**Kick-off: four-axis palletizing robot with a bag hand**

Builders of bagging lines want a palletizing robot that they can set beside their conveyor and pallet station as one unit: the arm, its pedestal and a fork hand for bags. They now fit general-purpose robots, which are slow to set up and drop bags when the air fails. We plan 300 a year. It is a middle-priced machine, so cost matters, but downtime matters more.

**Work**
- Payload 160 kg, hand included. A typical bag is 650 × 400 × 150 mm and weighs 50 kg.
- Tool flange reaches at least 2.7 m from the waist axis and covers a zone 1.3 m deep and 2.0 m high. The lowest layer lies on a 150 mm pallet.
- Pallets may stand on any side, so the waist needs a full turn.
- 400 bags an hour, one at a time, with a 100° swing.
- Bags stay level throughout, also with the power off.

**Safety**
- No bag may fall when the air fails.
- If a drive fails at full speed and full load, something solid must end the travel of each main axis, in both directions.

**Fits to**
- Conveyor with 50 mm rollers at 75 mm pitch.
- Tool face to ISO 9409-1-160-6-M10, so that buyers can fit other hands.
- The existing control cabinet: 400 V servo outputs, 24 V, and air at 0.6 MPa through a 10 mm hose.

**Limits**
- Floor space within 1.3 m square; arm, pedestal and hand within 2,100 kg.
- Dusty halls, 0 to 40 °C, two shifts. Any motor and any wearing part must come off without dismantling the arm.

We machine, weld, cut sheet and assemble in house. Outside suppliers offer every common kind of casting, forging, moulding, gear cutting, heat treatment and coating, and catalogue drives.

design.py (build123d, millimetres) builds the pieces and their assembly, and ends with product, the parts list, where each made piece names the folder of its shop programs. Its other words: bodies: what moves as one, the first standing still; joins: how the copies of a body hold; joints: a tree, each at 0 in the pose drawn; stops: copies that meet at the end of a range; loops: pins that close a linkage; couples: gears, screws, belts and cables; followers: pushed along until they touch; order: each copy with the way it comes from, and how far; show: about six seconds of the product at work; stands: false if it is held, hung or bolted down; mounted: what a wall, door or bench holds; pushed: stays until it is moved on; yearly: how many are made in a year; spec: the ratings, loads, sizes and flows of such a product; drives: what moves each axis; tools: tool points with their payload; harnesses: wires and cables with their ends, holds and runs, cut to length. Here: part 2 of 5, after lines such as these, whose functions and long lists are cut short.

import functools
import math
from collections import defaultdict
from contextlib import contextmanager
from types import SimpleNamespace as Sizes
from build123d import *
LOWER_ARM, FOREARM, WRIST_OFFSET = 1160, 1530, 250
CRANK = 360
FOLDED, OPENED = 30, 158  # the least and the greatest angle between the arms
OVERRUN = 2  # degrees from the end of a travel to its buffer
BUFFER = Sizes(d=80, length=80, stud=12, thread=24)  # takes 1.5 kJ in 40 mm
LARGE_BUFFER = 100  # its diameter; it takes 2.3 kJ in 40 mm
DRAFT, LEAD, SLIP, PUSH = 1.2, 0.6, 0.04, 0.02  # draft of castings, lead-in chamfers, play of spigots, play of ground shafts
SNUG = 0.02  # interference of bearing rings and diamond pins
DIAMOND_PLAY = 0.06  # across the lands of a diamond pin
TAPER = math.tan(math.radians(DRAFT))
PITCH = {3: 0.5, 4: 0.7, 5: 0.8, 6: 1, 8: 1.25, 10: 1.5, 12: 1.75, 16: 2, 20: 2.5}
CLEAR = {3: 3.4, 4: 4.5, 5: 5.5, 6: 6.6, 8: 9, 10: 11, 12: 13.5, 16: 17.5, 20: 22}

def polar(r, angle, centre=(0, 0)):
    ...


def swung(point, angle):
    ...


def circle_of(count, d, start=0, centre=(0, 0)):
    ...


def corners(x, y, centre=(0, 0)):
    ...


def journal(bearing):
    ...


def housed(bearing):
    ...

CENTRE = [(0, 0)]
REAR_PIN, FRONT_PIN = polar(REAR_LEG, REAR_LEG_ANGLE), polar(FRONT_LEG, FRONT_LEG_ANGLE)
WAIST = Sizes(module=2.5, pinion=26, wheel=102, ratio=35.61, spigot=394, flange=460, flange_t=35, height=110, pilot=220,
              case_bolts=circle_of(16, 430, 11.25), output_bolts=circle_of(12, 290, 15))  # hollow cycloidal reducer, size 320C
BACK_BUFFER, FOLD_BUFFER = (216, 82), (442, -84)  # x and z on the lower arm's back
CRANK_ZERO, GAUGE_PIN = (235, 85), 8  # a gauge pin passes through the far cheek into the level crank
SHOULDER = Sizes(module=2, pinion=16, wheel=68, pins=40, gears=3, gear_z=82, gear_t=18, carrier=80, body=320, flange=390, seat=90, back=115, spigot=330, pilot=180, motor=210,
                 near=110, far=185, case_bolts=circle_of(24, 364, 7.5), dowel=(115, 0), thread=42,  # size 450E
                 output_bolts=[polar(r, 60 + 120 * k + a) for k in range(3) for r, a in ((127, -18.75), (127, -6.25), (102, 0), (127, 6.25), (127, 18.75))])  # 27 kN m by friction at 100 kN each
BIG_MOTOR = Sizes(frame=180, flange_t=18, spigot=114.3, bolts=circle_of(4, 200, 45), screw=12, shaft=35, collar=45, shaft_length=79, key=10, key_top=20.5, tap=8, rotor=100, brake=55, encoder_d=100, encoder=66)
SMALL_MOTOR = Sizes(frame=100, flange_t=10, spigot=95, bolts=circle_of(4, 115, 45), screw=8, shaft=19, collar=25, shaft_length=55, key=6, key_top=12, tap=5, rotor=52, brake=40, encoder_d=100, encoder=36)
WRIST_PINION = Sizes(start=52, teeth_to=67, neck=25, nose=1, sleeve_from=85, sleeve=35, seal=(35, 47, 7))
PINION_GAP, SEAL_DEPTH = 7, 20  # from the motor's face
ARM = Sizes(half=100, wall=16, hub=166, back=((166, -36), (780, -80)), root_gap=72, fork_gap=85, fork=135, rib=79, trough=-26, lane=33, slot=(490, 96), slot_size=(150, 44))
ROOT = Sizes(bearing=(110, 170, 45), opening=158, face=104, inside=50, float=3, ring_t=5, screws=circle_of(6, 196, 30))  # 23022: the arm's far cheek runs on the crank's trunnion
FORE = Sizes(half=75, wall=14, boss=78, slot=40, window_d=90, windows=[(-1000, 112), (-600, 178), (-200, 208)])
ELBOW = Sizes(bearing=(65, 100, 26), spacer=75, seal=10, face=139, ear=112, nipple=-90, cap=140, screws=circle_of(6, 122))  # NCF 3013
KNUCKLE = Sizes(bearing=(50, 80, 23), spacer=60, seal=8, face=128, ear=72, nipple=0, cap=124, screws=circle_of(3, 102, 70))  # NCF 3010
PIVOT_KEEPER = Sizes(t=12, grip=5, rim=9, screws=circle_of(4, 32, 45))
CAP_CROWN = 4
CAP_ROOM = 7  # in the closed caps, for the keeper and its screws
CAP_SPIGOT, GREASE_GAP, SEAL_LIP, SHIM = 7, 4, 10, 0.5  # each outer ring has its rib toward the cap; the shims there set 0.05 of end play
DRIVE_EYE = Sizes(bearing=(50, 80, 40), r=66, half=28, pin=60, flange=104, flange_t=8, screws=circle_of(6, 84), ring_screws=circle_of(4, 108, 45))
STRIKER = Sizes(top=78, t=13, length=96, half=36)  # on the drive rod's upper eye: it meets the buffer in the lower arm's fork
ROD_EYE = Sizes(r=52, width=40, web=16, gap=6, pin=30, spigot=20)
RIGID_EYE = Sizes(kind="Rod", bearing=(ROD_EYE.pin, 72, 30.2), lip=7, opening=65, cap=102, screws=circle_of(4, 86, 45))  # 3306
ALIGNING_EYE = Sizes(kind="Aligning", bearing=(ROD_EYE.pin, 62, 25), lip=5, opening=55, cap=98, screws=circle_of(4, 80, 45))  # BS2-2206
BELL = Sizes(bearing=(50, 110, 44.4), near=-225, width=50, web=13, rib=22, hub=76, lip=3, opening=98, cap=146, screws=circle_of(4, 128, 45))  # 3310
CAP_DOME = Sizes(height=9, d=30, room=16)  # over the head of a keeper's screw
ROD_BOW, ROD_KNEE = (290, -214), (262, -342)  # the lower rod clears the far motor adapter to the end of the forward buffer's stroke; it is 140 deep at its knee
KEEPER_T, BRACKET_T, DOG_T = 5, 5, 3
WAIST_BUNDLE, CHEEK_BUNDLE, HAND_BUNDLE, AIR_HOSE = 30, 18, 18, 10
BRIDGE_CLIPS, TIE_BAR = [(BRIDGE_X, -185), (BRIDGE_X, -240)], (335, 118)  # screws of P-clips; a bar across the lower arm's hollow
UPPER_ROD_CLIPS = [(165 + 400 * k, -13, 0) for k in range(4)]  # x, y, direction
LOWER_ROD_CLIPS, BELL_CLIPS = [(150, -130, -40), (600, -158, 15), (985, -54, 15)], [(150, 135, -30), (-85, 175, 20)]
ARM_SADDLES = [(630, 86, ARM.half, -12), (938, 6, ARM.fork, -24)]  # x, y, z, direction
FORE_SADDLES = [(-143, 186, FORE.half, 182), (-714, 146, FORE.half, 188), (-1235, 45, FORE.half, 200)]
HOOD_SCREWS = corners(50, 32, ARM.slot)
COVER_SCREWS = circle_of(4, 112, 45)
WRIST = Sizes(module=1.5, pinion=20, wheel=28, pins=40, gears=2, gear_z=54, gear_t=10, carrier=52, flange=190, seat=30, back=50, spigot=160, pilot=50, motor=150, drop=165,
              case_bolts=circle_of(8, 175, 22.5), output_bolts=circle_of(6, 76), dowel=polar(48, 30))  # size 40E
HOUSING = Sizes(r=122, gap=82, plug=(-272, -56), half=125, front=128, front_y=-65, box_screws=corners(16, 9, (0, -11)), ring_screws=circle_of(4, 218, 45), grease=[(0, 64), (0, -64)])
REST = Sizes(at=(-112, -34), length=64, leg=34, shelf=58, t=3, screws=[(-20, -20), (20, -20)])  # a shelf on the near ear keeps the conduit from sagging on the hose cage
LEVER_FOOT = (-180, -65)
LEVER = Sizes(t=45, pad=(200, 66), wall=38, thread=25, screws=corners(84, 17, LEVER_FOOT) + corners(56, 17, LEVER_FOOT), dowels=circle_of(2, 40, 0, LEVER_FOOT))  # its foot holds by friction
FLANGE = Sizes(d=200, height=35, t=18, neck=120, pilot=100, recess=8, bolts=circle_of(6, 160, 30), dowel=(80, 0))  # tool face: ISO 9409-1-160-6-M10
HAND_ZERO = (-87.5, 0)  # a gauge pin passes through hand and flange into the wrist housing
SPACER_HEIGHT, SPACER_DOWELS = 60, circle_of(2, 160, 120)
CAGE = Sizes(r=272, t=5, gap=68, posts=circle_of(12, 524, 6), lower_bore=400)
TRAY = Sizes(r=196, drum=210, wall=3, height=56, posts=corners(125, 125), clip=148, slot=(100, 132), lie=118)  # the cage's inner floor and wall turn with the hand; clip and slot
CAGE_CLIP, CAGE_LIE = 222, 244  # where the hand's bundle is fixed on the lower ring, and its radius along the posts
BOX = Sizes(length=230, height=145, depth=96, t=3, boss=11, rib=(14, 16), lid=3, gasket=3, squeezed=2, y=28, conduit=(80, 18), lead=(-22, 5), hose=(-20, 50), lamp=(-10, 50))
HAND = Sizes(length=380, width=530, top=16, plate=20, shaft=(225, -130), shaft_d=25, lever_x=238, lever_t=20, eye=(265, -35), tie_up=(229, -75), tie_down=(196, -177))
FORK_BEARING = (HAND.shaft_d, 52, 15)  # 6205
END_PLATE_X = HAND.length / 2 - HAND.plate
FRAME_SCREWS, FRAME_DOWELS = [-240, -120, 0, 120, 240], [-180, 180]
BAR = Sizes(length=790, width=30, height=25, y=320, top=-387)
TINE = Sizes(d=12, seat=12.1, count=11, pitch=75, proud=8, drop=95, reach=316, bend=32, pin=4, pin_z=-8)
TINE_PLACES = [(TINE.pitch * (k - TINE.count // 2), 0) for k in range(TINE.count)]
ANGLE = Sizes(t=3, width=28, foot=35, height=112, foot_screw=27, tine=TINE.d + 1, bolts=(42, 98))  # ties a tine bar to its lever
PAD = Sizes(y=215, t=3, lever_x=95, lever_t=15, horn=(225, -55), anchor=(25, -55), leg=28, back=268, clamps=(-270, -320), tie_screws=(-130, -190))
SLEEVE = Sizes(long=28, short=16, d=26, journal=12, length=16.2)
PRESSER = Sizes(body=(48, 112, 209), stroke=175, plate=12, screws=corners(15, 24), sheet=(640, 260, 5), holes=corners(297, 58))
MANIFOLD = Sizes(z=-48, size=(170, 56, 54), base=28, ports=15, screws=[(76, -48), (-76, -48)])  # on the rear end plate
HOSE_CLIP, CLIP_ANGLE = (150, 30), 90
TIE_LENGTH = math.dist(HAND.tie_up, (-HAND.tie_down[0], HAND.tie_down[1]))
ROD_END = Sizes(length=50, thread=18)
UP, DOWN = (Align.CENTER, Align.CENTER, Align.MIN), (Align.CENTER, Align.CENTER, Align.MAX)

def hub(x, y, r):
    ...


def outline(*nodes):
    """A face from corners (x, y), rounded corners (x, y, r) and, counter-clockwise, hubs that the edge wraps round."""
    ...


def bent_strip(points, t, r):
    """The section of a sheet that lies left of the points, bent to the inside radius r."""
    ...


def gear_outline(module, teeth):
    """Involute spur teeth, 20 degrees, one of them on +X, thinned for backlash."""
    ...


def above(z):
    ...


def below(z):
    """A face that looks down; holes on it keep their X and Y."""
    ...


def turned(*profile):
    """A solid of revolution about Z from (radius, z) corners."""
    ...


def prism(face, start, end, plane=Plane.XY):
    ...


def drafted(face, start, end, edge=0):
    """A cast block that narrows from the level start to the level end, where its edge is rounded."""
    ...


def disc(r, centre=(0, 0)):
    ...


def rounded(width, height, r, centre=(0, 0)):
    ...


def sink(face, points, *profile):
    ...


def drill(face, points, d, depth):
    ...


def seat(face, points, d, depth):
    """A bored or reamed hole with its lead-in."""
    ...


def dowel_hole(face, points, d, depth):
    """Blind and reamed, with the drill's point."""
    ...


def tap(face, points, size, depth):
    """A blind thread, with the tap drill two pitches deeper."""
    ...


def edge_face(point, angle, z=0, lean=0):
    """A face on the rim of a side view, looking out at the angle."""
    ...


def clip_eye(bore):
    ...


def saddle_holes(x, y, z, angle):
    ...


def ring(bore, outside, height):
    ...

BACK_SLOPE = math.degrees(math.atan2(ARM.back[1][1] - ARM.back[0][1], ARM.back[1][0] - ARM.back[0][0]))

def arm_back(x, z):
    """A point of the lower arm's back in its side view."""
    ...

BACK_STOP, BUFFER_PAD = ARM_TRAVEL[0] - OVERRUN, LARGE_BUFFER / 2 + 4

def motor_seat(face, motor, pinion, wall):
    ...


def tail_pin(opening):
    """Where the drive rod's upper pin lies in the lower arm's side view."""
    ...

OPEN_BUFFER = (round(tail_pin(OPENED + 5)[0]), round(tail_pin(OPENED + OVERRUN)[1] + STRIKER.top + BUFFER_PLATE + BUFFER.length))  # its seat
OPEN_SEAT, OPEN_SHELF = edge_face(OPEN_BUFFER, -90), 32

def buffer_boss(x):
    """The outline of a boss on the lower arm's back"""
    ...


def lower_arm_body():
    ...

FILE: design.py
@functools.cache
def lower_arm_room():
    """The root, the hollow beam and the fork. The box stays closed down to the hubs; a half bulkhead in its mouth meets the forward buffer"""
    inside, lining, (x, y) = ARM.half - ARM.wall, ARM.trough + ARM.wall, OPEN_BUFFER
    with BuildPart() as room:
        add(prism(outline((260, lining), (x - 150, lining, 30), (x - 75, y + OPEN_SHELF, 30), (1050, y + OPEN_SHELF), (1050, 118), (830, 169, 1500), (424, 214, 1500), (260, 240)), -inside, inside))
        fillet(room.edges(), 10)
        root = prism(outline((-250, -250, 60), (150, -250, 60), (150, ARM.trough, 10), (40, ARM.trough, 10), (40, -4, 10), (285, lining + 2, 12), (285, 230, 12), (92, 262, 12), (92, 178, 12), (55, 178, 6),
                             (55, 290, 10), (25, 298, 4), (25, 380, 20), (-250, 380, 60)), -ARM.root_gap, ARM.root_gap)
        add(root.fillet(8, root.faces().filter_by(Axis.Z).edges()))
        for way, r in ((1, 142), (-1, 108)):
            add(turned((0, way * ROOT.inside), (r, way * ROOT.inside, 6), (r + 14, way * (ARM.root_gap + 1)), (0, way * (ARM.root_gap + 1))), mode=Mode.SUBTRACT)
        add(prism(disc(ROOT.opening / 2 + 2), -ROOT.inside, 8 - ROOT.inside))
        trough = prism(outline((120, -180, 10), (900, -180, 10), (900, y, 10), (x - 68, y, 12), (x - 140, ARM.trough, 20), (120, ARM.trough, 10)), -ARM.rib, ARM.rib)  # the drive rod lies in it at long reach
        add(trough.fillet(8, trough.faces().filter_by(Axis.Z).edges()) - prism(buffer_boss(BACK_BUFFER[0]), ARM.lane, ARM.half) - prism(buffer_boss(FOLD_BUFFER[0]), -ARM.half, -ARM.lane))
        channel = prism(outline((400, 242, 10), (830, 186, 1500), (1080, 128, 10), (1080, 290, 10), (400, 290, 10)), -ARM.rib, ARM.rib)  # between the ribs on its front
        add(channel.fillet(8, channel.faces().filter_by(Axis.Z).edges()))
        add(prism(outline((x - 80, -180), (1340, -180, 60), (1340, 210, 60), (1012, 210), (1012, 90), (x + 60, 90), (x + 60, 5), (x - 80, 5, 30)), -ARM.fork_gap, ARM.fork_gap))  # the forearm's tail folds in here
        add(prism(disc(20, tail_pin(OPENED + 9)), 0, ARM.fork_gap + 8))  # and the head of its pin's screw here
        relief = outline((885, -66, 15), hub(LOWER_ARM, 0, 94), (885, 152, 15)) - disc(74, (LOWER_ARM, 0)) - disc(16, polar(84, ELBOW.nipple, (LOWER_ARM, 0)))
        add(prism(relief.face(), 24 - ARM.fork, ARM.fork - 24))
        add(prism(disc(7, TIE_BAR), -inside, inside), mode=Mode.SUBTRACT)
    return room.part


def lower_arm_casting():
    return lower_arm_body() - lower_arm_room()


def bearing_back(pivot):
    return pivot.face - CAP_SPIGOT - pivot.bearing[2]


def seal_back(pivot):
    return bearing_back(pivot) - GREASE_GAP - pivot.seal


def nipple_seats(centre, pivot):
    return [edge_face(polar(pivot.ear, pivot.nipple, centre), pivot.nipple, way * (bearing_back(pivot) - GREASE_GAP / 2)) for way in (1, -1)]


def fork_bores(centre, pivot):
    """Each ear has a shoulder for its seal, and a grease way between seal and bearing"""
    wall, core = pivot.ear - pivot.bearing[1] / 2, (8 - PITCH[8]) / 2
    for face in (above(pivot.face), below(-pivot.face)):
        seat(face, [centre], housed(pivot.bearing), pivot.face - seal_back(pivot))
        drill(face, [centre], pivot.bearing[1] - SEAL_LIP, 60)
        tap(face, [(centre[0] + x, centre[1] + y) for x, y in pivot.screws], 6, 15)
    for face in nipple_seats(centre, pivot):
        sink(face, CENTRE, (4, 0), (4, -13), (core, -13), (core, 8 - wall), (1.5, 8 - wall - 0.6 * (core - 1.5)), (1.5, -wall - 1))


FOLD_SEAT = edge_face(arm_back(*FOLD_BUFFER), BACK_SLOPE - 90, FOLD_BUFFER[1], -TAPER)


def make_lower_arm():
    with BuildPart() as arm:
        add(lower_arm_casting())
        seat(above(SHOULDER.near), CENTRE, SHOULDER.pilot, 6)
        tap(above(SHOULDER.near), SHOULDER.output_bolts, 16, SHOULDER.thread)
        dowel_hole(above(SHOULDER.near), [SHOULDER.dowel], 16, 22)
        seat(below(-ROOT.face), CENTRE, housed(ROOT.bearing), ROOT.bearing[2])
        drill(below(-ROOT.face), CENTRE, ROOT.opening, ROOT.face - ROOT.inside)
        tap(below(-ROOT.face), ROOT.screws, 6, 14)
        tap(FOLD_SEAT, CENTRE, BUFFER.stud, BUFFER.thread + 3)
        drill(OPEN_SEAT, CENTRE, BUFFER.stud, OPEN_SHELF)
        fork_bores((LOWER_ARM, 0), ELBOW)
        with BuildSketch(above(ARM.half)), Locations(ARM.slot):
            SlotOverall(*ARM.slot_size)
        extrude(amount=-ARM.wall, mode=Mode.SUBTRACT)
        drill(above(ARM.half), HOOD_SCREWS + saddle_holes(*ARM_SADDLES[0]), 6, ARM.wall)
        tap(above(ARM.fork), saddle_holes(*ARM_SADDLES[1]), 6, 15)
    return arm.part


def make_root_ring():
    with BuildPart() as retainer:
        add(ring(ROOT.opening, 216, ROOT.ring_t))
        drill(above(ROOT.ring_t), ROOT.screws, CLEAR[6], ROOT.ring_t)
    return retainer.part


def make_conduit_hood():
    """Covers the slot where the harness leaves the lower arm."""
    length, width = ARM.slot_size
    eaves = lambda shape, side: [e for e in shape.edges() if abs(e.center().Y) > side - 1 and e.center().Z > 1 and e.center().X < length / 2]
    with BuildPart() as hood:
        add(prism(outline((-length / 2 - 6, 0), (length / 2 + 12, 0), (length / 2 + 12, 52), (-10, 52, 60), (-length / 2 - 6, 24, 20)), -width / 2 - 4, width / 2 + 4, Plane.XZ))
        fillet(eaves(hood, width / 2 + 4), 12)
        extrude(rounded(length - 30, 78, 8), 5)
        room = prism(outline((-length / 2 - 2, 0), (length / 2 + 12, 0), (length / 2 + 12, 48), (-9, 48, 56), (-length / 2 - 2, 21, 16)), -width / 2, width / 2, Plane.XZ)
        add(room.fillet(8, eaves(room, width / 2)), mode=Mode.SUBTRACT)
        drill(above(5), [(x - ARM.slot[0], y - ARM.slot[1]) for x, y in HOOD_SCREWS], CLEAR[6], 5)
    return hood.part


CRANK_PARTING = 5 - SHOULDER.far
TRUNNION = Sizes(d=ROOT.bearing[0] - SLIP, bore=64, start=-ROOT.face - ROOT.float, end=ROOT.bearing[2] - ROOT.face + 2)
FOLD_ANVIL = [swung(tuple(FOLD_SEAT.from_local_coords((u, 0, BUFFER.length)))[:2], FOLDED - OVERRUN) for u in (BUFFER_PAD + 2, -84)]  # meets the buffer on the lower arm's back


@functools.cache
def crank_body():
    pin = (CRANK, 0)
    with BuildPart() as body:
        add(drafted(outline(hub(0, 0, 160), hub(CRANK - 5, -58, 66), hub(*pin, 92)), CRANK_PARTING, -130, 8))
        add(drafted(outline(hub(CRANK - 5, -58, 56), hub(*pin, 70)), -131, FORE.half, 8))
        add(prism(outline((CRANK + 45, -55), (FOLD_ANVIL[0][0] + 6, FOLD_ANVIL[0][1] - 13, 3), (*FOLD_ANVIL[0], 3), FOLD_ANVIL[1]), FOLD_BUFFER[1] - LARGE_BUFFER / 2, -FORE.slot))
        add(turned((0, -131), (80, -131), (68, TRUNNION.start), (0, TRUNNION.start)))
        add(drafted(disc(56, pin), FORE.half - 1, FORE.boss))
        add(drafted(disc(148), CRANK_PARTING, -SHOULDER.far))
        add(drafted(disc(TRUNNION.bore / 2), TRUNNION.start, -158, 10), mode=Mode.SUBTRACT)
    return body.part


@functools.cache
def crank_room():
    with BuildPart() as room:
        add(prism(rounded(2 * FORE.slot, 230, 8, (0, 42)), -CRANK - 140, -CRANK + 130, Plane((0, 0, 0), x_dir=(0, 0, 1), z_dir=(-1, 0, 0))))
        add(drafted(outline(hub(CRANK - 5, -58, 36), hub(CRANK, 0, 54)), CRANK_PARTING, -FORE.boss, 8))
    return room.part


def crank_casting():
    return crank_body() - crank_room()


def make_crank():
    t = TRUNNION
    with BuildPart() as crank:
        add(crank_casting())
        add(turned((t.bore / 2, t.start), (t.d / 2, t.start), (t.d / 2, t.end - 1), (t.d / 2 - 1, t.end), (t.bore / 2 + (t.end - t.start) * TAPER, t.end)))
        seat(below(-SHOULDER.far), CENTRE, SHOULDER.pilot, 6)
        tap(below(-SHOULDER.far), SHOULDER.output_bolts, 16, SHOULDER.thread)
        dowel_hole(below(-SHOULDER.far), [SHOULDER.dowel], 16, 22)
        dowel_hole(below(CRANK_PARTING), [CRANK_ZERO], GAUGE_PIN, 15)
        seat(above(FORE.boss), [(CRANK, 0)], DRIVE_EYE.pin, 2 * FORE.boss)
        tap(above(FORE.boss), [(CRANK + x, y) for x, y in DRIVE_EYE.screws], 6, 15)
    return crank.part


FORE_BOSSES = [((-FOREARM, 0), 48), ((0, 0), 62), ((CRANK, 0), 53)]
NOSE_HOLE = edge_face((-1440, 94), 106)  # for a lifting eye


@functools.cache
def forearm_body():
    side = outline(hub(-FOREARM, 0, 64), (-1000, -12, 5000), (-135, 88, 90), hub(0, 0, 82), (180, -42, 200), hub(CRANK, 0, 66), (190, 345, 520), (-660, 358, 2200), (-1255, 150, 20), (-1285, 125, 20), (-1335, 124, 20))
    with BuildPart() as body:
        add(drafted(side, 0, FORE.half, 10))
        add([drafted(disc(r, centre), FORE.half - 1, FORE.boss) for centre, r in FORE_BOSSES])
        mirror(about=Plane.XY)
    return body.part


@functools.cache
def forearm_room():
    """The hollow, its three core windows on the far side, and the slot for the drive rod"""
    inside = FORE.half - FORE.wall
    with BuildPart() as room:
        add(prism(outline((-1484, -47, 12), (-1000, 3, 5000), (-128, 104, 100), (-56, -12, 7), (-46, 56, 30), (56, 56, 50), (56, -60, 10), (180, -26, 200), (262, -36, 16), (275, 116, 20),
                          (335, 125, 12), (182, 330, 470), (-658, 343, 2180), (-1249, 135, 12), (-1279, 110, 30), (-1333, 109, 12), (-1520, 52, 7), (-1484, 22, 30)), -inside, inside))
        fillet(room.faces().filter_by(Axis.Z).edges(), 6)
        add([prism(disc(FORE.window_d / 2, centre), -FORE.half, -inside) for centre in FORE.windows])
        add(prism(outline((-10, -130), (CRANK + 130, -130), (CRANK + 130, 100), (CRANK - 110, 100, 30), (66, -40), (66, -61), (-10, -92)), -FORE.slot, FORE.slot))
    return room.part


def forearm_casting():
    return forearm_body() - forearm_room()


def make_forearm():
    far = below(-FORE.boss)
    with BuildPart() as forearm:
        add(forearm_casting())
        for (centre, _), d in zip(FORE_BOSSES, (KNUCKLE.bearing[0], ELBOW.bearing[0], DRIVE_EYE.pin)):
            seat(far, [centre], d, 2 * FORE.boss)
        tap(far, [(CRANK + x, y) for x, y in DRIVE_EYE.screws], 6, 15)
        drill(NOSE_HOLE, CENTRE, 12, 22)
        drill(below(-FORE.half), [(u + x, v + y) for u, v in FORE.windows for x, y in COVER_SCREWS], 6, FORE.wall)
        drill(above(FORE.half), [p for saddle in FORE_SADDLES for p in saddle_holes(*saddle)], 6, FORE.wall)
    return forearm.part


def make_core_cover():
    with BuildPart() as cover:
        Cylinder(66, 2, align=UP)
        drill(above(2), COVER_SCREWS, CLEAR[6], 2)
    return cover.part


# ================================================================ rods and bell crank
@functools.cache
def drive_rod_casting():
    e = DRIVE_EYE
    with BuildPart() as rod:
        add(drafted(outline(hub(0, 0, e.r), (130, -46, 150), (LOWER_ARM - 130, -46, 150), hub(LOWER_ARM, 0, e.r), (LOWER_ARM - 130, 46, 150), (130, 46, 150)), 0, e.half - 4, 5))
        add([drafted(disc(e.r - 6, (x, 0)), e.half - 5, e.half) for x in (0, LOWER_ARM)])
        add(drafted(outline(hub(150, 0, 28), hub(LOWER_ARM - 150, 0, 28)), e.half, 9, 6), mode=Mode.SUBTRACT)
        add(drafted(rounded(STRIKER.length - 4, 36, 4, (LOWER_ARM, STRIKER.top - 20)), 0, e.half - 6))
        add(drafted(rounded(STRIKER.length, STRIKER.t, 4, (LOWER_ARM, STRIKER.top - STRIKER.t / 2)), 0, STRIKER.half, 3))
        mirror(about=Plane.XY)
    return rod.part


def make_drive_rod():
    e, eyes = DRIVE_EYE, [(0, 0), (LOWER_ARM, 0)]
    with BuildPart() as rod:
        add(drive_rod_casting())
        seat(above(e.half), eyes, housed(e.bearing), e.half + e.bearing[2] / 2)
        drill(above(e.half), eyes, e.bearing[1] - 8, 2 * e.half)
        tap(above(e.half), [(u + x, y) for u, _ in eyes for x, y in e.ring_screws], 5, 14)
    return rod.part


def level_rod_casting(length, *edge):
    e = ROD_EYE
    with BuildPart() as rod:
        add(drafted(outline(*edge), 0, e.web, 4))
        add([drafted(disc(e.r, (x, 0)), 0, e.width / 2) for x in (0, length)])
        mirror(about=Plane.XY)
    return rod.part


def rod_eye(face, x, e):
    seat(face, [(x, 0)], housed(e.bearing), ROD_EYE.width - e.lip)
    drill(face, [(x, 0)], e.opening, ROD_EYE.width)
    tap(face, [(x + u, v) for u, v in e.screws], 6, 15)


def upper_rod_casting():
    return level_rod_casting(FOREARM, hub(0, 0, 30), hub(FOREARM, 0, 30))


def lower_rod_casting():
    x, y = ROD_BOW
    return level_rod_casting(LOWER_ARM, hub(0, 0, 34), (*ROD_KNEE, 200), (760, -200, 900), hub(LOWER_ARM, 0, 30), (x + 6, y + 28, 220))


def make_upper_rod():
    with BuildPart() as rod:
        add(upper_rod_casting())
        rod_eye(below(-ROD_EYE.width / 2), 0, RIGID_EYE)
        rod_eye(above(ROD_EYE.width / 2), FOREARM, ALIGNING_EYE)
        tap(above(ROD_EYE.web), [clip[:2] for clip in UPPER_ROD_CLIPS], 6, 14)
    return rod.part


def make_lower_rod():
    with BuildPart() as rod:
        add(lower_rod_casting())
        rod_eye(below(-ROD_EYE.width / 2), 0, RIGID_EYE)
        rod_eye(below(-ROD_EYE.width / 2), LOWER_ARM, ALIGNING_EYE)
        tap(below(-ROD_EYE.web), [clip[:2] for clip in LOWER_ROD_CLIPS], 6, 14)
    return rod.part


def pin_seat(face, centre, thickness):
    seat(face, [centre], ROD_EYE.pin, ROD_EYE.spigot + 1)
    drill(face, [centre], 12, thickness)


@functools.cache
def bell_crank_casting():
    """The rods pull on opposite faces, so each leg has a rib"""
    with BuildPart() as bell:
        add(drafted(outline(hub(0, 0, 82), hub(*REAR_PIN, 46), hub(*FRONT_PIN, 46)), 0, BELL.web, 5))
        add([drafted(outline(hub(0, 0, 64), hub(*pin, 30)), BELL.web - 1, BELL.rib, 3) for pin in (REAR_PIN, FRONT_PIN)])
        fillet(bell.faces().filter_by(Axis.Z).sort_by(Axis.Z)[1].inner_wires().edges(), 4)
        add([drafted(disc(r, centre), BELL.web - 1, BELL.width / 2) for centre, r in (((0, 0), BELL.hub), (REAR_PIN, 36), (FRONT_PIN, 36))])
        mirror(about=Plane.XY)
    return bell.part


def make_bell_crank():
    near, far = above(BELL.width / 2), below(-BELL.width / 2)
    with BuildPart() as bell:
        add(bell_crank_casting())
        seat(far, CENTRE, housed(BELL.bearing), BELL.width - BELL.lip)
        drill(far, CENTRE, BELL.opening, BELL.width)
        tap(far, BELL.screws, 6, 15)
        pin_seat(far, REAR_PIN, BELL.width)
        pin_seat(near, FRONT_PIN, BELL.width)
        drill(above(BELL.web), [clip[:2] for clip in BELL_CLIPS], 6, 2 * BELL.web)
    return bell.part


# ================================================================ shafts, pins, caps
def pivot_shaft(pivot, *far_end):
    """Pushed in up to its collar; the keeper clamps inner rings, spacers and forearm against it"""
    r, collar, end = (pivot.bearing[0] - PUSH) / 2, (pivot.bearing[0] + PIVOT_KEEPER.rim) / 2, pivot.face - CAP_SPIGOT
    add(turned(*far_end, (far_end[-1][0] if far_end else 0, -end - 8), (collar, -end - 8), (collar, -end), (r, -end), (r, end - 2), (r - 1, end - 1), (0, end - 1)))
    tap(above(end - 1), PIVOT_KEEPER.screws, 8, 17)


BELL_SHOULDER = BELL.near - BELL.lip
BELL_END = BELL_SHOULDER - BELL.bearing[2]


def make_elbow_shaft():
    r, end = journal(BELL.bearing) / 2, BELL_END + 0.5
    with BuildPart() as shaft:
        pivot_shaft(ELBOW, (0, end), (r - 1, end), (r, end + 1), (r, BELL_SHOULDER), (ELBOW.bearing[0] / 2 - 2.5, BELL_SHOULDER))
        tap(below(end), CENTRE, 12, 24)
    return shaft.part


def make_wrist_shaft():
    with BuildPart() as shaft:
        pivot_shaft(KNUCKLE)
    return shaft.part


def pivot_keeper(pivot):
    k = PIVOT_KEEPER
    with BuildPart() as keeper:
        Cylinder((pivot.bearing[0] + k.rim) / 2, k.t, align=UP)
        with Locations(above(k.t)), Locations(k.screws):
            CounterBoreHole(CLEAR[8] / 2, 7.5, k.t - k.grip, k.t)
    return keeper.part


def make_elbow_keeper():
    return pivot_keeper(ELBOW)


def make_wrist_keeper():
    return pivot_keeper(KNUCKLE)


def bearing_cap(outside, bore, spigot, screws, t=10, room=4, opening=0, crown=0):
    """Its flange stands on z = 0, its spigot bears on the outer ring; M6 heads are sunk."""
    r = (bore - 2 * SLIP) / 2
    with BuildPart() as cap:
        add(turned((opening / 2, room), (r - 4, room), (r - 4, -spigot), (r - LEAD, -spigot), (r, LEAD - spigot), (r, 0), (outside / 2, 0), (outside / 2, t - 1), (outside / 2 - 1, t), (opening / 2, t)))
        if crown:
            add(turned((0, t), (r - 2, t), (r - 2 - crown, t + crown), (0, t + crown)))
        drill(above(t), screws, CLEAR[6], t)
        drill(above(t), screws, 11, t - 4)
    return cap.part


def make_elbow_cap():
    return bearing_cap(ELBOW.cap, ELBOW.bearing[1], CAP_SPIGOT - SHIM, ELBOW.screws, room=CAP_ROOM, crown=CAP_CROWN)


def make_elbow_open_cap():
    return bearing_cap(ELBOW.cap, ELBOW.bearing[1], CAP_SPIGOT - SHIM, ELBOW.screws, opening=ELBOW.bearing[0] - 4)


def make_wrist_cap():
    return bearing_cap(KNUCKLE.cap, KNUCKLE.bearing[1], CAP_SPIGOT - SHIM, KNUCKLE.screws, room=CAP_ROOM)


def domed_cap(e, width):
    with BuildPart() as cap:
        add(bearing_cap(e.cap, e.bearing[1], width - e.lip - e.bearing[2], e.screws, room=CAP_ROOM, crown=CAP_DOME.height))
        drill(below(0), CENTRE, CAP_DOME.d, CAP_DOME.room)
    return cap.part


def make_bell_cap():
    return domed_cap(BELL, BELL.width)


def make_rod_cap():
    return domed_cap(RIGID_EYE, ROD_EYE.width)


def make_aligning_cap():
    e = ALIGNING_EYE
    return bearing_cap(e.cap, e.bearing[1], ROD_EYE.width - e.lip - e.bearing[2], e.screws, room=8)


def make_retaining_ring():
    e = DRIVE_EYE
    r, spigot = e.bearing[1] / 2 - SLIP, e.half - e.bearing[2] / 2
    with BuildPart() as retainer:
        add(turned((r - 4, 4), (r - 4, -spigot), (r - LEAD, -spigot), (r, LEAD - spigot), (r, 0), (60, 0), (60, 4)))
        drill(above(4), e.ring_screws, CLEAR[5], 4)
    return retainer.part


def make_drive_pin():
    """Flanged pin of the drive rod; z = 0 is the middle of the bearing."""
    e = DRIVE_EYE
    r, big, shoulder, top = journal(e.bearing) / 2, (e.pin - SLIP) / 2, e.bearing[2] / 2, FORE.boss + e.flange_t
    with BuildPart() as pin:
        add(turned((0, -56), (r - 1.5, -56), (r - 0.5, -55), (r - 0.5, -shoulder - 2), (r, -shoulder), (r, shoulder), (big - 1, shoulder), (big, shoulder + 1), (big, FORE.boss),
                   (e.flange / 2, FORE.boss), (e.flange / 2, top - 1), (e.flange / 2 - 1, top), (0, top)))
        tap(below(-56), CENTRE, 12, 22)
        drill(above(top), e.screws, CLEAR[6], e.flange_t)
    return pin.part


def make_pin_sleeve():
    """Carries the pin's end in the second ear and clamps the inner ring"""
    e = DRIVE_EYE
    r, big, shoulder = journal(e.bearing) / 2 - 0.5 + SLIP / 2, (e.pin - SLIP) / 2, e.bearing[2] / 2
    with BuildPart() as sleeve:
        add(turned((CLEAR[12] / 2, -74), (big - 1, -74), (big, -73), (big, -shoulder - 1), (big - 1, -shoulder), (r + 1, -shoulder), (r, -shoulder - 3), (r, -58), (CLEAR[12] / 2, -58)))
    return sleeve.part


def eye_pin(e):
    """Overhung pin of a levelling rod; one screw draws keeper, inner ring and pin onto the link"""
    r, collar, spigot = journal(e.bearing) / 2, ROD_EYE.gap + e.lip, ROD_EYE.spigot
    end, small = collar + e.bearing[2] - 0.5, (ROD_EYE.pin - SLIP) / 2
    with BuildPart() as pin:
        add(turned((0, -spigot), (small - 1, -spigot), (small, 1 - spigot), (small, 0), (26, 0), (26, 5), (19, 5), (19, collar), (r, collar), (r, end - 1), (r - 1, end), (0, end)))
        Hole(CLEAR[12] / 2)
    return pin.part


def make_rod_pin():
    return eye_pin(RIGID_EYE)


def make_aligning_pin():
    return eye_pin(ALIGNING_EYE)


def make_rod_keeper():
    return ring(CLEAR[12], 38, KEEPER_T)


def make_bell_keeper():
    return ring(CLEAR[12], 60, KEEPER_T)


def make_shaft_keeper():
    return ring(CLEAR[8], 52, KEEPER_T)


# ================================================================ wrist: side view, origin on its pivot
WRIST_DRIVE = Plane((-WRIST_OFFSET, -WRIST.drop, 0), x_dir=(1, 0, 0), z_dir=(0, 1, 0))  # the reducer's output face
WRIST_UNDER = Plane(WRIST_DRIVE.offset(WRIST.back).origin, x_dir=(1, 0, 0), z_dir=(0, -1, 0))
WRIST_FRONT = Plane((-WRIST_OFFSET - HOUSING.front, HOUSING.front_y, 0), x_dir=(0, 0, 1), z_dir=(-1, 0, 0))


@functools.cache
def wrist_barrel():
    h = HOUSING
    return WRIST_DRIVE * turned((0, WRIST.back), (h.r - 3, WRIST.back), (h.r, WRIST.back + 4), (h.r, WRIST.motor - 6, 8), (84, WRIST.motor - 4), (80, WRIST.motor), (0, WRIST.motor))


@functools.cache
def wrist_housing_body():
    h = HOUSING
    with BuildPart() as body:
        add(drafted(outline((-290, -108, 12), (-60, -108, 100), hub(0, 0, KNUCKLE.ear), (-170, -24, 150), (-290, -24, 12)), h.gap, h.half, 6))
        add(drafted(disc(KNUCKLE.cap / 2 + 1), h.half - 1, KNUCKLE.face))
        mirror(about=Plane.XY)
        add(wrist_barrel())
        add(drafted(rounded(*LEVER.pad, 12, LEVER_FOOT), 1 - h.half, -KNUCKLE.face))
        add(prism(disc(36), -20, 0, WRIST_FRONT))
    return body.part


def wrist_chamber():
    """It is flat on the far side, where the wall takes the lever's screws"""
    with BuildPart() as chamber:
        add(WRIST_DRIVE * turned((0, WRIST.back), (77, WRIST.back), (77, WRIST.back + 26, 4), (99, WRIST.back + 26, 8), (99, WRIST.motor - 28, 8), (0, WRIST.motor - 28)))
        split(bisect_by=above(LEVER.wall - KNUCKLE.face))
        fillet(chamber.faces().sort_by(Axis.Z)[0].edges(), 4)
    return chamber.part.solid()


def wrist_housing_casting():
    return wrist_housing_body() - wrist_chamber()


def make_wrist_housing():
    h, top, pad = HOUSING, WRIST_DRIVE.offset(WRIST.motor), below(-KNUCKLE.face)
    with BuildPart() as housing:
        add(wrist_housing_casting())
        fork_bores((0, 0), KNUCKLE)
        seat(WRIST_UNDER, CENTRE, WRIST.spigot, 10)
        tap(WRIST_UNDER, WRIST.case_bolts, 8, 18)
        tap(WRIST_UNDER, h.ring_screws, 5, 13)
        dowel_hole(WRIST_UNDER, [HAND_ZERO], GAUGE_PIN, 12)
        drill(above(h.half), [h.plug], 8, 32)
        tap(above(h.half), [(REST.at[0] + x, REST.at[1] + y) for x, y in REST.screws], 6, 12)
        motor_seat(top, SMALL_MOTOR, WRIST_PINION, 28)
        drill(top, h.grease, 8, 28)
        tap(WRIST_FRONT, h.box_screws, 6, 13)
        tap(pad, LEVER.screws, 12, LEVER.thread)
        dowel_hole(pad, LEVER.dowels, 10, 15)
    return housing.part

@functools.cache
def wrist_lever_casting():
    """z = 0 lies on the housing."""
    (x, y), pad = LEVER_FOOT, rounded(*LEVER.pad, 12, LEVER_FOOT)
    with BuildPart() as lever:
        side = outline((x - 110, y - 42, 20), (x + 110, y - 42, 20), (x + 110, y + 42, 20), (x + 77, y + 42, 25), (x, y + 130, 120), hub(*FRONT_PIN, 58))
        add([drafted(side, -LEVER.t / 2, -3, 6), drafted(side, -LEVER.t / 2, 3 - LEVER.t, 6)])
        add([drafted(pad, -4, 0), drafted(pad, 4 - LEVER.t, -LEVER.t), drafted(disc(36, FRONT_PIN), 4 - LEVER.t, -LEVER.t)])
        add(drafted(outline(hub(x - 62, y + 110, 36), hub(x - 78, y + 225, 30)), 0, -20, 6), mode=Mode.SUBTRACT)
    return lever.part


def make_wrist_lever():
    with BuildPart() as lever:
        add(wrist_lever_casting())
        pin_seat(below(-LEVER.t), FRONT_PIN, LEVER.t)
        drill(above(0), LEVER.screws, CLEAR[12], LEVER.t)
        dowel_hole(above(0), LEVER.dowels, 10, 17)
    return lever.part


FLANGE_GRIP = 14


def make_tool_flange():
    """z = 0 lies on the reducer's output."""
    f = FLANGE
    with BuildPart() as flange:
        add(turned((0, -f.height), (f.d / 2 - 1, -f.height), (f.d / 2, 1 - f.height), (f.d / 2, f.t - f.height), (f.neck / 2, f.t - f.height), (f.neck / 2, 0), (0, 0)))
        seat(above(0), CENTRE, WRIST.pilot, 5)
        seat(below(-f.height), CENTRE, f.pilot, f.recess)
        drill(below(-f.height), f.bolts, 10, f.t)
        seat(below(-f.height), [f.dowel], 10, f.t)
        seat(below(-f.height), [HAND_ZERO], GAUGE_PIN, f.t)
        drill(below(-f.height), WRIST.output_bolts, CLEAR[12], f.height)
        drill(below(-f.height), WRIST.output_bolts, 19, f.height - FLANGE_GRIP)
        dowel_hole(above(0), [WRIST.dowel], 10, 15)
    return flange.part


def make_hand_spacer():
    r = (FLANGE.pilot - SLIP) / 2
    with BuildPart() as spacer:
        add(turned((42, 0), (FLANGE.d / 2, 0), (FLANGE.d / 2, SPACER_HEIGHT), (r, SPACER_HEIGHT), (r, SPACER_HEIGHT + 4 - LEAD), (r - LEAD, SPACER_HEIGHT + 4), (42, SPACER_HEIGHT + 4)))
        drill(above(SPACER_HEIGHT), FLANGE.bolts, CLEAR[10], SPACER_HEIGHT)
        drill(above(SPACER_HEIGHT), [HAND_ZERO], CLEAR[GAUGE_PIN], SPACER_HEIGHT)
        dowel_hole(above(SPACER_HEIGHT), [FLANGE.dowel], 10, 18)
        dowel_hole(below(0), SPACER_DOWELS, 10, 15)
    return spacer.part


def make_upper_hose_ring():
    with BuildPart() as plate:
        with BuildSketch():
            Circle(CAGE.r)
            Circle(WRIST.flange / 2 + 2, mode=Mode.SUBTRACT)
            add(outline((-135, -150, 20), (-135, 150, 20), (-190, 150, 20), (-228, 70, 60), (-228, -70, 60), (-190, -150, 20)), mode=Mode.SUBTRACT)
        extrude(amount=CAGE.t)
        drill(above(CAGE.t), CAGE.posts + HOUSING.ring_screws, CLEAR[5], CAGE.t)
    return plate.part


CAGE_CLIP_AT = polar(CAGE_LIE - clip_eye(HAND_BUNDLE)[0], CAGE_CLIP)


def make_lower_hose_ring():
    with BuildPart() as plate:
        add(ring(CAGE.lower_bore, 2 * CAGE.r, CAGE.t))
        drill(above(CAGE.t), CAGE.posts, CLEAR[5], CAGE.t)
        drill(above(CAGE.t), [CAGE_CLIP_AT], 6, CAGE.t)
    return plate.part


TRAY_CLIP_AT = polar(TRAY.lie + clip_eye(HAND_BUNDLE)[0], TRAY.clip)


def make_hose_tray():
    t = TRAY
    with BuildPart() as tray:
        with BuildSketch():
            Circle(t.r)
            Circle(FLANGE.d / 2 + 2, mode=Mode.SUBTRACT)
            SlotArc(Edge.make_circle(t.lie + 3, start_angle=t.slot[0], end_angle=t.slot[1]), HAND_BUNDLE + 8, mode=Mode.SUBTRACT)  # the bundle goes down to the hand here
        extrude(amount=CAGE.t)
        drill(above(CAGE.t), t.posts, CLEAR[5], CAGE.t)
        drill(above(CAGE.t), [TRAY_CLIP_AT], 6, CAGE.t)
    return tray.part


def make_hose_drum():
    return ring(TRAY.drum - 2 * TRAY.wall, TRAY.drum, TRAY.height)


def make_hose_post():
    with BuildPart() as post:
        Cylinder(5, CAGE.gap, align=UP)
        for end in (above(CAGE.gap), below(0)):
            tap(end, CENTRE, 5, 10)
    return post.part


BOX_SCREWS, LID_SCREWS = corners(36, 56), corners((BOX.height - BOX.boss) / 2, (BOX.depth - BOX.boss) / 2)
BOX_SECTION = Plane((0, 0, BOX.depth / 2), x_dir=(0, 1, 0), z_dir=(1, 0, 0))


def box_room(wall):
    """The inside of the box's section, round its four screw bosses."""
    x, y, u, v = BOX.height / 2 - wall, BOX.depth / 2 - wall, BOX.height / 2 - BOX.boss, BOX.depth / 2 - BOX.boss
    return outline(*[(i * a, j * b, 1.5) for i, j in corners(1, 1) for a, b in ((x, v), (u, v), (u, y))[::i * j]])


def make_wrist_box():
    """A length of enclosure profile, its back on z = 0. The threads that carry it are blind."""
    b, y = BOX, BOX.height / 2
    with BuildPart() as box:
        with BuildSketch(BOX_SECTION):
            RectangleRounded(b.height, b.depth, 3)
            add(box_room(b.t), mode=Mode.SUBTRACT)
            with Locations([(way * BOX_SCREWS[0][1], (b.rib[1] - b.depth) / 2) for way in (1, -1)]):
                RectangleRounded(*b.rib, 1.5)
        extrude(amount=b.length / 2, both=True)
        drill(above(b.t), [b.conduit], 50.5, b.t)
        drill(above(b.t), [b.lead], 16.5, b.t)
        tap(below(0), BOX_SCREWS, 6, 10)
        drill(Plane.XZ.offset(y), [b.hose], 32.5, b.t)
        drill(Plane.XZ.offset(b.t - y), [b.lamp], 22.5, b.t)
        for way in (1, -1):
            tap(Plane((way * b.length / 2, 0, b.depth / 2), x_dir=(0, 1, 0), z_dir=(way, 0, 0)), LID_SCREWS, 4, 9)
    return box.part


def make_box_plate():
    """Stands on the housing's front boss and carries the box"""
    rise = BOX.y - HOUSING.front_y
    with BuildPart() as plate:
        extrude(rounded(96, 192, 8, (0, 65)), 6)
        drill(above(6), [(BOX.lead[0], BOX.lead[1] + rise)], 30, 6)
        drill(above(6), HOUSING.box_screws, CLEAR[6], 6)
        drill(above(6), [(x, y + rise) for x, y in BOX_SCREWS], CLEAR[6], 6)
    return plate.part


def make_wrist_box_lid():
    with BuildPart() as lid:
        extrude(rounded(BOX.height, BOX.depth, 3), BOX.lid)
        drill(above(BOX.lid), LID_SCREWS, CLEAR[4], BOX.lid)
    return lid.part


def make_lid_gasket():
    """Closed-cell EPDM; the lid squeezes it by a third"""
    with BuildPart() as gasket:
        extrude(rounded(BOX.height, BOX.depth, 3) - box_room(BOX.t + 3), BOX.gasket)
        drill(above(BOX.gasket), LID_SCREWS, CLEAR[4], BOX.gasket)
    return gasket.part


# ================================================================ hand: plates and levers are drawn in the hand's Y and Z
def make_hand_plate():
    h = HAND
    with BuildPart() as plate:
        with BuildSketch():
            RectangleRounded(h.length, h.width, 3)
            with Locations((0, 165), (0, -165)):
                RectangleRounded(180, 100, 20, mode=Mode.SUBTRACT)
        extrude(amount=h.top)
        drill(above(h.top), FLANGE.bolts, CLEAR[10], h.top)
        drill(above(h.top), [(s * (END_PLATE_X + h.plate / 2), y) for s in (1, -1) for y in FRAME_SCREWS] + PRESSER.screws, CLEAR[8], h.top)
        drill(above(h.top), [HOSE_CLIP], 6, h.top)
        drill(above(h.top), TRAY.posts, CLEAR[5], h.top)
        drill(above(h.top), [HAND_ZERO], CLEAR[GAUGE_PIN], h.top)
        seat(above(h.top), SPACER_DOWELS + [(s * (END_PLATE_X + h.plate / 2), y) for s in (1, -1) for y in FRAME_DOWELS], 10, h.top)
    return plate.part


def make_end_plate():
    h, (y, z) = HAND, HAND.shaft
    face, edge = above(h.plate), h.width / 2
    with BuildPart() as plate:
        extrude(outline((edge, -h.top), (-edge, -h.top), (-edge, z - 50, 30), (50 - y, z - 50, 30), (100 - y, -80, 30), (y - 100, -80, 30), (y - 50, z - 50, 30), (edge, z - 50, 30)), h.plate)
        seat(face, [(y, z), (-y, z)], housed(FORK_BEARING), FORK_BEARING[2])
        drill(face, [(y, z), (-y, z)], 46, h.plate)
        drill(face, [PAD.horn, (-PAD.horn[0], PAD.horn[1])], 22, h.plate)  # lets the key reach the pad cylinder's screw
        drill(face, [PAD.anchor], 8, h.plate)
        drill(face, MANIFOLD.screws, 6, h.plate)
        top = edge_face((0, -h.top), 90, h.plate / 2)  # milled square to the seats
        tap(top, [(u, 0) for u in FRAME_SCREWS], 8, 17)
        dowel_hole(top, [(u, 0) for u in FRAME_DOWELS], 10, 15)
    return plate.part


KEY = Sizes(width=8, height=7, length=18, depth=4, seat=7.97)  # DIN 6885, keyseat P9
SHAFT_END = HAND.lever_x + HAND.lever_t + 0.2  # the keepers seat on the shaft and leave the bearings their end play
KEY_AT = HAND.lever_x + 9
HUB_KEYWAY = HAND.shaft_d / 2 + KEY.height - KEY.depth + 0.3


def make_fork_shaft():
    with BuildPart() as shaft:  # ground to h6
        Cylinder(HAND.shaft_d / 2, 2 * SHAFT_END)
        chamfer(shaft.edges().filter_by(GeomType.CIRCLE), LEAD)
        for end in (above(SHAFT_END), below(-SHAFT_END)):
            tap(end, CENTRE, 8, 17)
        with BuildSketch(Plane.YZ.offset(HAND.shaft_d / 2 - KEY.depth)), Locations((0, KEY_AT), (0, -KEY_AT)):
            SlotCenterToCenter(KEY.length - KEY.width, KEY.seat, rotation=90)
        extrude(amount=KEY.depth, mode=Mode.SUBTRACT)
    return shaft.part


def make_fork_lever():
    h, face = HAND, above(HAND.lever_t)
    with BuildPart() as lever:
        extrude(outline((BAR.y - 22, BAR.top), (BAR.y + 15, BAR.top), (BAR.y + 15, -150, 200), hub(h.eye[0] + 12, h.eye[1], 26), (205, -62, 30), (178, -120, 60), hub(*h.tie_down, 18), (BAR.y - 35, -235, 60)), h.lever_t)
        seat(face, [h.shaft], h.shaft_d, h.lever_t)
        with Locations(h.shaft):
            Box(HUB_KEYWAY, KEY.width, h.lever_t, align=(Align.MIN, Align.CENTER, Align.MIN), mode=Mode.SUBTRACT)
        drill(face, [(292, -150)], 32, h.lever_t)
        drill(face, [h.eye, h.tie_up, h.tie_down], 8, h.lever_t)
        drill(face, [(BAR.y, BAR.top + z) for z in ANGLE.bolts], CLEAR[8], h.lever_t)
        tap(Plane.XZ.offset(-BAR.top), [(BAR.y, h.lever_t / 2)], 10, 23)
    return lever.part


def make_tine_bar():
    with BuildPart() as bar:
        Box(BAR.length, BAR.width, BAR.height, align=DOWN)
        drill(above(0), TINE_PLACES, TINE.seat, BAR.height)
        drill(Plane.XZ.offset(BAR.width / 2), [(x, TINE.pin_z) for x, _ in TINE_PLACES], TINE.pin, BAR.width)
        tap(above(0), [(s * x, 0) for s in (1, -1) for x in (HAND.lever_x - ANGLE.foot_screw, HAND.lever_x + HAND.lever_t + ANGLE.foot_screw)], 6, 15)
        drill(above(0), [(s * (HAND.lever_x + HAND.lever_t / 2), 0) for s in (1, -1)], CLEAR[10], BAR.height)
    return bar.part


def make_bar_angle():
    a = ANGLE
    with BuildPart() as angle:
        extrude(Plane.XZ * bent_strip([(0, a.height), (0, 0), (a.foot, 0)], a.t, a.t), a.width / 2, both=True)
        drill(above(a.t), [(a.foot_screw, 0)], CLEAR[6], a.t)
        drill(above(a.t), [(HAND.lever_x % TINE.pitch, 0)], a.tine, a.t)
        drill(Plane.YZ.offset(a.t), [(0, z) for z in a.bolts], CLEAR[8], a.t)
    return angle.part


def make_tine():
    """Its plain shank is bedded in the bar; a cross pin sets its height and direction"""
    with BuildPart() as tine:
        with BuildLine():
            FilletPolyline((0, 0, TINE.proud), (0, 0, -TINE.drop), (0, -TINE.reach, -TINE.drop), radius=TINE.bend)
        with BuildSketch(above(TINE.proud)):
            Circle(TINE.d / 2)
        sweep()
        chamfer(tine.faces().filter_by(GeomType.PLANE).edges(), 1)
        drill(Plane.XZ.offset(TINE.d), [(0, TINE.pin_z)], TINE.pin, 2 * TINE.d)
    return tine.part


TIE_ROD = round(TIE_LENGTH - 2 * (ROD_END.length - ROD_END.thread))


def make_tie_rod():
    with BuildPart() as rod:
        Cylinder(6, TIE_ROD)
        chamfer(rod.edges().filter_by(GeomType.CIRCLE), 1)
    return rod.part


def eye_sleeve(shoulder):
    s = SLEEVE
    r, end = (s.journal - 0.06) / 2, shoulder + s.length
    with BuildPart() as sleeve:
        add(turned((0, 0), (s.d / 2, 0), (s.d / 2, shoulder - 0.1), (r, shoulder - 0.1), (r, end - 0.4), (r - 0.3, end - 0.1), (0, end - 0.1)))
        Hole(4.2)
    return sleeve.part


def make_pivot_sleeve():
    return eye_sleeve(SLEEVE.long)


def make_short_sleeve():
    return eye_sleeve(SLEEVE.short)


def make_outer_spacer():
    return ring(26, 32, HAND.lever_x - HAND.length / 2)


INNER_SPACER_AT = PAD.lever_x + PAD.lever_t + 2.5


def make_inner_spacer():
    return ring(26, 32, HAND.length / 2 - 15 - INNER_SPACER_AT)


def make_pad_lever():
    p, face, inner = PAD, above(PAD.lever_t), PAD.y + PAD.t
    with BuildPart() as lever:
        extrude(outline((inner, -340), (inner + p.leg, -340), (inner + p.leg, -240, 10), (p.back, -212), (p.back, -108), hub(*p.horn, 17), (192, -125, 40), (inner, -195)), p.lever_t)
        seat(face, [HAND.shaft], 28, p.lever_t)
        drill(face, [p.horn], 8, p.lever_t)
        drill(Plane.YZ.offset(inner + p.leg), [(z, p.lever_t / 2) for z in p.clamps], CLEAR[6], p.leg)
        tap(Plane.YZ.offset(p.back), [(z, p.lever_t / 2) for z in p.tie_screws], 6, 13)
    return lever.part


def make_pad_tie():
    p = PAD
    with BuildPart() as tie:
        extrude(rounded(2 * (p.lever_x + p.lever_t + 3), 96, 3, (0, sum(p.tie_screws) / 2)), 6)
        drill(above(6), [(s * (p.lever_x + p.lever_t / 2), z) for s in (1, -1) for z in p.tie_screws], CLEAR[6], 6)
    return tie.part


def make_side_pad():
    p = PAD
    with BuildPart() as pad:
        with BuildSketch():
            add(outline((-290, -440, 6), (290, -440, 6), (290, -260, 6), (235, -260, 4), (235, -205, 6), (-235, -205, 6), (-235, -260, 4), (-290, -260, 6)))
            with Locations((0, -440)), GridLocations(120, 0, 4, 1):
                SlotOverall(190, 60, rotation=90, mode=Mode.SUBTRACT)
            with Locations([(s * (p.lever_x + p.lever_t / 2), z) for s in (1, -1) for z in p.clamps]):  # height setting
                SlotOverall(36, CLEAR[6], rotation=90, mode=Mode.SUBTRACT)
        extrude(amount=p.t)
    return pad.part


def make_hold_down_plate():
    length, width, t = PRESSER.sheet
    with BuildPart() as plate:
        extrude(rounded(length, width, 8), t)
        drill(above(t), PRESSER.screws + PRESSER.holes, CLEAR[8], t)
    return plate.part


# ================================================================ bought parts
CAP_HEAD = {3: (5.5, 2.5), 4: (7, 3), 5: (8.5, 4), 6: (10, 5), 8: (13, 6), 10: (16, 8), 12: (18, 10), 16: (24, 14), 20: (30, 17)}  # ISO 4762: head, key
JACK_LENGTH = 90
CORD, GROOVE = 2.5, Sizes(depth=2, width=3.4)  # O-rings of the reducers, squeezed by a fifth
WAIST_O_RING, DRUM_O_RING, OUTPUT_O_RING = WAIST.spigot + 9, 240, 278
BUTTON_HEAD = {4: (7.6, 2.2, 2.5), 5: (9.5, 2.75, 3), 6: (10.5, 3.3, 4), 8: (14, 4.4, 5)}  # ISO 7380: head, height, key


def hexagon(flats):
    return outline(*circle_of(6, flats / math.cos(math.radians(30))))


def cap_screw(size, length):
    head, key = CAP_HEAD[size]
    return turned((0, -length), (size / 2, -length), (size / 2, 0), (head / 2, 0), (head / 2, size), (0, size)) - prism(hexagon(key), size * 0.45, size)


def button_screw(size, length):
    head, height, key = BUTTON_HEAD[size]
    return turned((0, -length), (size / 2, -length), (size / 2, 0), (head / 2, 0), (head * 0.45, height * 0.45), (key * 0.62, height), (0, height)) - prism(hexagon(key), height * 0.3, height)


def hexagon_bolt(size, length, flats, head):
    return prism(disc(size / 2), -length, 0) + prism(hexagon(flats), 0, head)


def make_nut(size, flats, height):
    return prism(hexagon(flats) - disc(size / 2), 0, height)


def make_grease_nipple():
    return turned((0, -10), (4, -10), (4, 0), (2.5, 5), (2.2, 8), (3.3, 10), (2, 12), (0, 12)) + prism(hexagon(11), 0, 5)


def make_drain_plug():
    return prism(disc(4), -10, 0) + prism(hexagon(11), 0, 5)


def make_dowel(d, length):
    return turned((0, 0), (d * 0.4, 0), (d / 2, d * 0.1), (d / 2, length - d * 0.1), (d * 0.4, length), (0, length))


def make_diamond_pin(d, length, shank):
    """Its round shank is pressed in; its head bears on two lands and is relieved along X"""
    head = disc((d - DIAMOND_PLAY) / 2) & outline((0.4 * d, 0), (0, 0.6 * d), (-0.4 * d, 0), (0, -0.6 * d))
    with BuildPart() as pin:
        Cylinder((d + SNUG) / 2, shank, align=UP)
        add(prism(head.face(), shank, length))
        add(make_dowel(d + SNUG, length), mode=Mode.INTERSECT)
    return pin.part


def raceway(bore, outside, width, play=0):
    """The rolling elements are drawn as a ridge on the inner ring"""
    land, crest = ((bore + share * (outside - bore)) / 2 + play for share in (0.42, 0.7))
    return (land, 0), (land, 0.2 * width), (crest, 0.35 * width), (crest, 0.65 * width), (land, 0.8 * width), (land, width)


def inner_ring(bore, outside, width):
    return turned((bore / 2, 0), *raceway(bore, outside, width), (bore / 2, width))


def outer_ring(bore, outside, width):
    return turned((outside / 2, 0), *raceway(bore, outside, width, 0.03), (outside / 2, width))


def motor_section(m):
    """A square frame with its corners cut back for the flange screws."""
    a, b = m.frame / 2, m.bolts[0][0] - m.screw
    quarter = [(a, -b, 4), (a, b, 4), (b, b, m.screw * 0.9)]
    return outline(*[(*tuple(Vector(x, y).rotate(Axis.Z, turn))[:2], r) for turn in (0, 90, 180, 270) for x, y, r in quarter])


POWER_SOCKET, ENCODER_SOCKET, SOCKET_HEIGHT, COUPLING = 35, 42, 20, 12  # from the stator housing's back; from the brake's back
WRIST_SOCKET = (-BOX.lead[0], BOX.y + BOX.lead[1] + WRIST.drop - WRIST.motor)  # in line with its gland in the wrist box
POWER_PLUG, ENCODER_PLUG = Sizes(thread=40, d=54, neck=40, drop=150, nose=40), Sizes(thread=23, d=30, neck=22, drop=75)


def make_stator(m, stack):
    """The motor's face is z = 0, its shaft points to -z, its socket to -y on the big motor and to -x on the wrist's."""
    with BuildPart() as stator:
        extrude(rounded(m.frame, m.frame, m.frame / 9), m.flange_t)
        extrude(motor_section(m), stack)
        Cylinder((m.spigot - SLIP) / 2, 3, align=DOWN)
        drill(above(m.flange_t), m.bolts, CLEAR[m.screw], m.flange_t)
        drill(above(stack), CENTRE, m.collar + 0.1, stack + 3)
        drill(above(stack), CENTRE, m.rotor + 1.5, stack - 25)
        if m is BIG_MOTOR:
            add(prism(rounded(56, 56, 6, (0, stack - POWER_SOCKET)), m.frame / 2, m.frame / 2 + SOCKET_HEIGHT, Plane.XZ))
            add(prism(disc(POWER_PLUG.thread / 2, (0, stack - POWER_SOCKET)), m.frame / 2, m.frame / 2 + SOCKET_HEIGHT + COUPLING, Plane.XZ))
        else:
            add(prism(disc(8.5, WRIST_SOCKET), -m.frame / 2 - 6, -m.frame / 2, Plane.YZ))  # M17 socket
    return stator.part


def make_rotor(m, stack):
    r, end = m.shaft / 2 - 0.01, stack + m.brake + 10
    with BuildPart() as rotor:
        add(turned((0, -m.shaft_length), (r, -m.shaft_length), (r, -PINION_GAP), (m.collar / 2, -PINION_GAP), (m.collar / 2, 25.1), (m.rotor / 2, 25.1),
                   (m.rotor / 2, stack - 0.1), (r, stack - 0.1), (r, end), (0, end)))
        with Locations((0, 0, -14)):
            Box(m.key_top, m.key - SLIP, m.shaft_length - 24, align=(Align.MIN, Align.CENTER, Align.MAX))
        tap(below(-m.shaft_length), CENTRE, m.tap, 3 * m.tap)
    return rotor.part


def make_brake(m):
    with BuildPart() as brake:
        extrude(motor_section(m), m.brake)
        chamfer(brake.faces().filter_by(Axis.Z).edges(), 1.5)
        Hole(m.shaft / 2 + 0.05)
    return brake.part


def make_encoder(m):
    with BuildPart() as encoder:
        extrude(disc(m.encoder_d / 2) if m is BIG_MOTOR else motor_section(m), m.encoder)
        fillet(encoder.edges().group_by(Axis.Z)[-1], 8 if m is BIG_MOTOR else 3)
        drill(below(0), CENTRE, m.shaft + 2, 12)
        if m is BIG_MOTOR:
            add(prism(rounded(32, 32, 4, (0, ENCODER_SOCKET)), 30, m.encoder_d / 2 + SOCKET_HEIGHT, Plane.XZ))
            add(prism(disc(ENCODER_PLUG.thread / 2, (0, ENCODER_SOCKET)), 30, m.encoder_d / 2 + SOCKET_HEIGHT + COUPLING, Plane.XZ))
        else:
            add(prism(disc(6, (0, 10)), -m.encoder_d / 2 - 9, -30, Plane.XZ))  # M12 socket
    return encoder.part


def make_power_plug():
    p = POWER_PLUG
    with BuildPart() as plug:
        add(turned((0, 0), (p.d / 2, 0), (p.d / 2, 55), (p.neck / 2 + 3, 70), (p.neck / 2, p.drop + 20, 12), (0, p.drop + 20)))
        add(prism(disc(15, (0, p.drop)), 0, p.nose, Plane.XZ))
        drill(below(0), CENTRE, p.thread, COUPLING + 2)
    return plug.part


def make_encoder_plug():
    p = ENCODER_PLUG
    return turned((0, COUPLING + 2), (p.thread / 2, COUPLING + 2), (p.thread / 2, 0), (p.d / 2, 0), (p.d / 2, 40), (p.neck / 2, 52), (p.neck / 2, p.drop), (0, p.drop))


def gear_places(reducer):
    return circle_of(reducer.gears, reducer.module * (reducer.pinion + reducer.wheel))


def face_groove(bore, start, end):
    add(prism(disc((bore + CORD + GROOVE.width) / 2) - disc((bore + CORD - GROOVE.width) / 2), start, end), mode=Mode.SUBTRACT)


def make_shoulder_case():
    s = SHOULDER
    r, spigot = (s.body - SLIP) / 2, (s.spigot - SLIP) / 2
    with BuildPart() as case:
        add(turned((145.05, 10), (r, 10), (r, s.seat), (s.flange / 2, s.seat), (s.flange / 2, s.back), (spigot, s.back), (spigot, s.back + 7),
                   (spigot - GROOVE.depth, s.back + 7), (spigot - GROOVE.depth, s.back + 10.6), (156, s.back + 10.6), (156, s.carrier), (145.05, s.carrier)))
        drill(above(s.back), s.case_bolts, CLEAR[12], s.back - s.seat)
    return case.part


def carrier(reducer, r, crankshaft):
    pilot = (reducer.pilot - SLIP) / 2
    add(turned((0, -4), (pilot, -4), (pilot, 0), (r, 0), (r, reducer.carrier), (0, reducer.carrier)))
    drill(above(reducer.carrier), CENTRE, crankshaft, 20)
    drill(above(reducer.carrier), gear_places(reducer), crankshaft + 0.1, 28)


CARRIER_BOLT = 62


def make_shoulder_carrier():
    s = SHOULDER
    with BuildPart() as output:
        carrier(s, 145, 36)
        drill(above(s.carrier), s.output_bolts, CLEAR[16], s.carrier)
        drill(above(s.carrier), s.output_bolts, 26, s.carrier - CARRIER_BOLT)
        drill(below(0), [s.dowel], 16, 20)
        face_groove(OUTPUT_O_RING, 0, GROOVE.depth)
    return output.part


def make_crankshaft_gear(reducer, crankshaft):
    with BuildPart() as gear:
        add(prism(gear_outline(reducer.module, reducer.wheel), reducer.gear_z, reducer.gear_z + reducer.gear_t))
        add(prism(disc(crankshaft / 2), reducer.carrier - 27.9, reducer.gear_z))
    return gear.part


def make_wrist_case():
    w, spigot = WRIST, (WRIST.spigot - SLIP) / 2
    with BuildPart() as case:
        add(turned((64.05, 5), (78, 5), (78, w.seat), (w.flange / 2, w.seat), (w.flange / 2, w.back), (spigot, w.back), (spigot, w.back + 6),
                   (spigot - GROOVE.depth, w.back + 6), (spigot - GROOVE.depth, w.back + 9.6), (64.05, w.back + 9.6)))
        drill(above(w.back), w.case_bolts + [HAND_ZERO], CLEAR[8], w.back - w.seat)
    return case.part
